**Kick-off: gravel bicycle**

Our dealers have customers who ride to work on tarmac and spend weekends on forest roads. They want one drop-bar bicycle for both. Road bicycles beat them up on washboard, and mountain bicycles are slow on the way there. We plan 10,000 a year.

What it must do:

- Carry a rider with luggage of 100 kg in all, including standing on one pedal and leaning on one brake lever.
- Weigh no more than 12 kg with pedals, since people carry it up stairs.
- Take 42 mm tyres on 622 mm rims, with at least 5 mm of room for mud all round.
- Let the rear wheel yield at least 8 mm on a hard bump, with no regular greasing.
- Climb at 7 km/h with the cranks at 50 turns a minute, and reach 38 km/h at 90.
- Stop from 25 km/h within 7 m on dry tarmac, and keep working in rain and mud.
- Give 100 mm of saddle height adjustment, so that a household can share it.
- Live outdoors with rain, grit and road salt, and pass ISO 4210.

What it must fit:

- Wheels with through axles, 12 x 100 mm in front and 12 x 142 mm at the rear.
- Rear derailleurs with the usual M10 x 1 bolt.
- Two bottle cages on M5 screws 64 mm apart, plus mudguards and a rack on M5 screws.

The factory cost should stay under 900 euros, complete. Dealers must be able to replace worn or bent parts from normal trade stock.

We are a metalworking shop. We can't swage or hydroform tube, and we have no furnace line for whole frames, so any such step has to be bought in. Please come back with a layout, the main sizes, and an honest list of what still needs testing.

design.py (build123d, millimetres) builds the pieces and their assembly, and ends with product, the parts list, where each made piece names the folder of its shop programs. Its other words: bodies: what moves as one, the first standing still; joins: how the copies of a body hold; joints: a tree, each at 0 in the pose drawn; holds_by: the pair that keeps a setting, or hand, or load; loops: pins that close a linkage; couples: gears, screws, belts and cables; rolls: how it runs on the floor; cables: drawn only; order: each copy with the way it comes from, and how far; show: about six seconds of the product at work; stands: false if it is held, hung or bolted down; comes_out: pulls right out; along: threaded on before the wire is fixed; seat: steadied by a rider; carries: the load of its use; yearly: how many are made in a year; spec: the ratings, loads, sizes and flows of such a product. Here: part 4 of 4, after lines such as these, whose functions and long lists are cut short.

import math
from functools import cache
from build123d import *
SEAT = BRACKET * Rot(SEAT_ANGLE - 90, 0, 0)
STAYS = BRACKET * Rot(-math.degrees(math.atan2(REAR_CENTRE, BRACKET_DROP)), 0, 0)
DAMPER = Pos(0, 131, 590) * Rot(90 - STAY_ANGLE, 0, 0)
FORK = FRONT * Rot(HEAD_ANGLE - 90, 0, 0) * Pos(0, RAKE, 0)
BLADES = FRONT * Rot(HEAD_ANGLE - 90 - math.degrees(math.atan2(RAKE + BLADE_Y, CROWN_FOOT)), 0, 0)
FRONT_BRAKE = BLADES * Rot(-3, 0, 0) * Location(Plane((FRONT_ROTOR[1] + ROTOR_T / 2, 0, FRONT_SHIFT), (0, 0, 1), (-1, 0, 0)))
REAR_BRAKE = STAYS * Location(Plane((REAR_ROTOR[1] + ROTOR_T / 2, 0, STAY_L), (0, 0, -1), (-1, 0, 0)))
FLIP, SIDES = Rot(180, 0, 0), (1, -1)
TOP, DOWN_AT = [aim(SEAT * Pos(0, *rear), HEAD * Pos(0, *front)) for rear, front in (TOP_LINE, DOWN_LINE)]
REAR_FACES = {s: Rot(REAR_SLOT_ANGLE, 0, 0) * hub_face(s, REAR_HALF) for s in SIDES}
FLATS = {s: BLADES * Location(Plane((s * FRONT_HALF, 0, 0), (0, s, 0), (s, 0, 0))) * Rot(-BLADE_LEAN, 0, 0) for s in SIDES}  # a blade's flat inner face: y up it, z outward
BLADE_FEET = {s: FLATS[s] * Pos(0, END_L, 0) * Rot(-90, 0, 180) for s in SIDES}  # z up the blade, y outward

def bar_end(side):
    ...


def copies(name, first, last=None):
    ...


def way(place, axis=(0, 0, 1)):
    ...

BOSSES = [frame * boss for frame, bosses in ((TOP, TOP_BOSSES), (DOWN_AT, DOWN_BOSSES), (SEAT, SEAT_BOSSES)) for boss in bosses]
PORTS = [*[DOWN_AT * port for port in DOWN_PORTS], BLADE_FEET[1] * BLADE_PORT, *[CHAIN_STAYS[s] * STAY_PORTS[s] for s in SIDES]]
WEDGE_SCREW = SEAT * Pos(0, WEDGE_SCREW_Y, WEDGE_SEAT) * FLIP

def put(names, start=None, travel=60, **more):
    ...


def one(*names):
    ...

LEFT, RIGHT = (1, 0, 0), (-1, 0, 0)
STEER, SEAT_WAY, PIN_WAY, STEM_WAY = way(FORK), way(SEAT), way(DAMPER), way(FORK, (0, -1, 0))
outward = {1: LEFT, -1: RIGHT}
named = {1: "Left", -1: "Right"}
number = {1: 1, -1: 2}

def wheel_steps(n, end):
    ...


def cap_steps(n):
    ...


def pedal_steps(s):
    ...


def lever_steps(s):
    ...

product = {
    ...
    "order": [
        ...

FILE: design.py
        put("Elastomer-1", way(DAMPER, (0, 1, 0)), 40), put(copies("Guide bush", 1, 2), PIN_WAY), put(copies("Guide bush", 3, 4), PIN_WAY), put(copies("Guide pin", 1, 2), PIN_WAY, 75),
        put(copies("Pin screw", 1, 2), PIN_WAY, 85), put(copies("Pin cap", 1, 2), PIN_WAY, 20),
        put("Hanger-1", RIGHT), put("Hanger screw-1", LEFT, 30), put("Stay guard-1", way(STAYS, (0, -1, 0)), 20), put("Down tube guard-1", way(DOWN_AT, (0, -1, 0)), 30),
        *[put(f"Grommet-{k + 1}", way(port), 10) for k, port in enumerate(PORTS) if k != 2], put("Hatch plug-1", way(SEAT, (0, 0, -1)), 20),
        *[put(f"{name}-{k + 1}", way(boss), 20) for k, boss in enumerate(BOSSES) for name in ("Rivet nut", "Accessory screw")],
        *[put([f"Bracket cup-{number[s]}", f"Bracket race-{number[s]}"], outward[s]) for s in SIDES],
        put(one("Upper headset race", "Upper headset ring"), STEER),
        {"group": "fork", "steps": [put("Crown-1"), *[step for s in SIDES for step in (put(f"{named[s]} blade-1", way(FORK, (0, 0, -1))), put(f"{named[s]} fork end-1", way(BLADE_FEET[s], (0, 0, -1)), 20))],
                                    put("Steerer-1", way(FORK, (0, 0, -1)), 260), *[put(f"Tip guard-{number[s]}", way(FLATS[s])) for s in SIDES], put("Grommet-3", way(PORTS[2]), 10), put("Hose sleeve-1", STEER, 25),
                                    put("Crown race-1", STEER, 200), put(one("Lower headset race", "Lower headset ring"), STEER, 200)]},
        put("@fork", way(FORK, (0, 0, -1)), 200),
        *[put(name, STEER, 80) for name in one("Headset cover", "Headset spacer", "Steerer nut", "Stem", "Top cap", "Cap screw")], put(copies("Pinch screw", 1, 2), RIGHT),
        {"group": "bar", "steps": [put("Handlebar-1"), put("Bell-1", along="Handlebar-1"), *lever_steps(1), *lever_steps(-1)]},
        put("@bar", STEM_WAY), put("Faceplate-1", STEM_WAY), put(copies("Face screw", 1, 4), STEM_WAY),
        put(["Caliper-1", *copies("Brake pad", 1, 2)], way(FRONT_BRAKE, (0, 1, 0)), 20), *[put(copies(name, 1, 2), way(FRONT_BRAKE, (0, -1, 0))) for name in ("Washer", "Caliper screw")],
        put(["Caliper-2", *copies("Brake pad", 3, 4)], RIGHT, 45), *[put(copies(name, 3, 4), way(REAR_BRAKE, (0, -1, 0))) for name in ("Washer", "Caliper screw")],
        {"group": "front wheel", "steps": [put("Front hub-1"), put(["Hub bearing inner-1", "Hub bearing outer-1"], LEFT), put("Front hub sleeve-1", RIGHT, 100),
                                           put(["Hub bearing inner-2", "Hub bearing outer-2"], RIGHT), *wheel_steps(1, "Front"), *cap_steps(1), *cap_steps(2)]},

        put("@front wheel", way(BLADES, (0, 0, -1)), 400), put("Front axle-1", LEFT, 140),
        {"group": "rear wheel", "steps": [put("Rear hub-1"), put(["Hub bearing inner-3", "Hub bearing outer-3"], LEFT), *wheel_steps(2, "Rear"), put(one("Freehub core", "Freehub body"), RIGHT),
                                          put("Rear hub sleeve-1", RIGHT, 150), *[put([f"Freehub bearing inner-{n}", f"Freehub bearing outer-{n}"], RIGHT) for n in (1, 2)], put("Cassette-1", RIGHT), put("Lockring-1", RIGHT),
                                          *cap_steps(3), *cap_steps(4)]},
        put("@rear wheel", way(REAR_FACES[1], (0, -1, 0)), 450), put("Rear axle-1", LEFT, 180),
        {"group": "right crank", "steps": [put("Right crank-1"), put("Spider-1", LEFT), put(copies("Spider screw", 1, 4), LEFT), put("Chainring-1", LEFT), put(copies("Chainring nut", 1, 4), LEFT),
                                           put(copies("Chainring bolt", 1, 4), RIGHT), put("Spindle-1", LEFT), put("Crank bolt-2", RIGHT), put("Extractor cap-2", RIGHT)]},
        put("@right crank", RIGHT, 130), *[put(name, LEFT) for name in one("Crank spacer", "Wave washer", "Left crank", "Crank bolt", "Extractor cap")],
        put([*one("Derailleur base", "Derailleur knuckle", "Derailleur cage"), *copies("Derailleur link", 1, 2), *copies("Pulley", 1, 2)], path=[[-8, 0, 0], [0, 0, -120]]), put("Chain-1", in_place="threaded"),
        *[step for s in SIDES for step in (put(f"{named[s]} tape-1", in_place="wound"), put(f"Bar plug-{number[s]}", way(bar_end(s))))],
        put("Wedge-1", SEAT_WAY), *[put(name, way(WEDGE_SCREW), 85) for name in ("Washer-5", "Wedge screw-1")], put("Seat collar-1", SEAT_WAY),
        {"group": "saddle", "steps": [put("Saddle shell-1"), put("Saddle pad-1", (0, 0, 1)), put(one("Left rail", "Right rail"), (0, 0, -1)), put("Rail plate-1", path=[[0, 0, 3], [80, 0, 0]])]},

        put("Seatpost-1", SEAT_WAY, 160), put("Post head-1", SEAT_WAY), put("Cradle-1", (0, 0, 1)), put("@saddle", (0, 0, 1)), put("Clamp washer-1", (0, 0, -1), 20), put(copies("Rail screw", 1, 2), (0, 0, -1), 35),
        *pedal_steps(1), *pedal_steps(-1),
    ],

    "show": [
        {"move": {"cranks": 360, "left pedal": -360, "right pedal": -360}, "seconds": 3, "steady": True},
        {"move": {"left lever": 14, "right lever": 14}, "seconds": 0.6},
        {"move": {"left lever": 0, "right lever": 0, "steer": 30}, "seconds": 0.9},
        {"move": {"steer": -30}, "seconds": 1},
        {"move": {"steer": 0}, "seconds": 0.6},
    ],
}
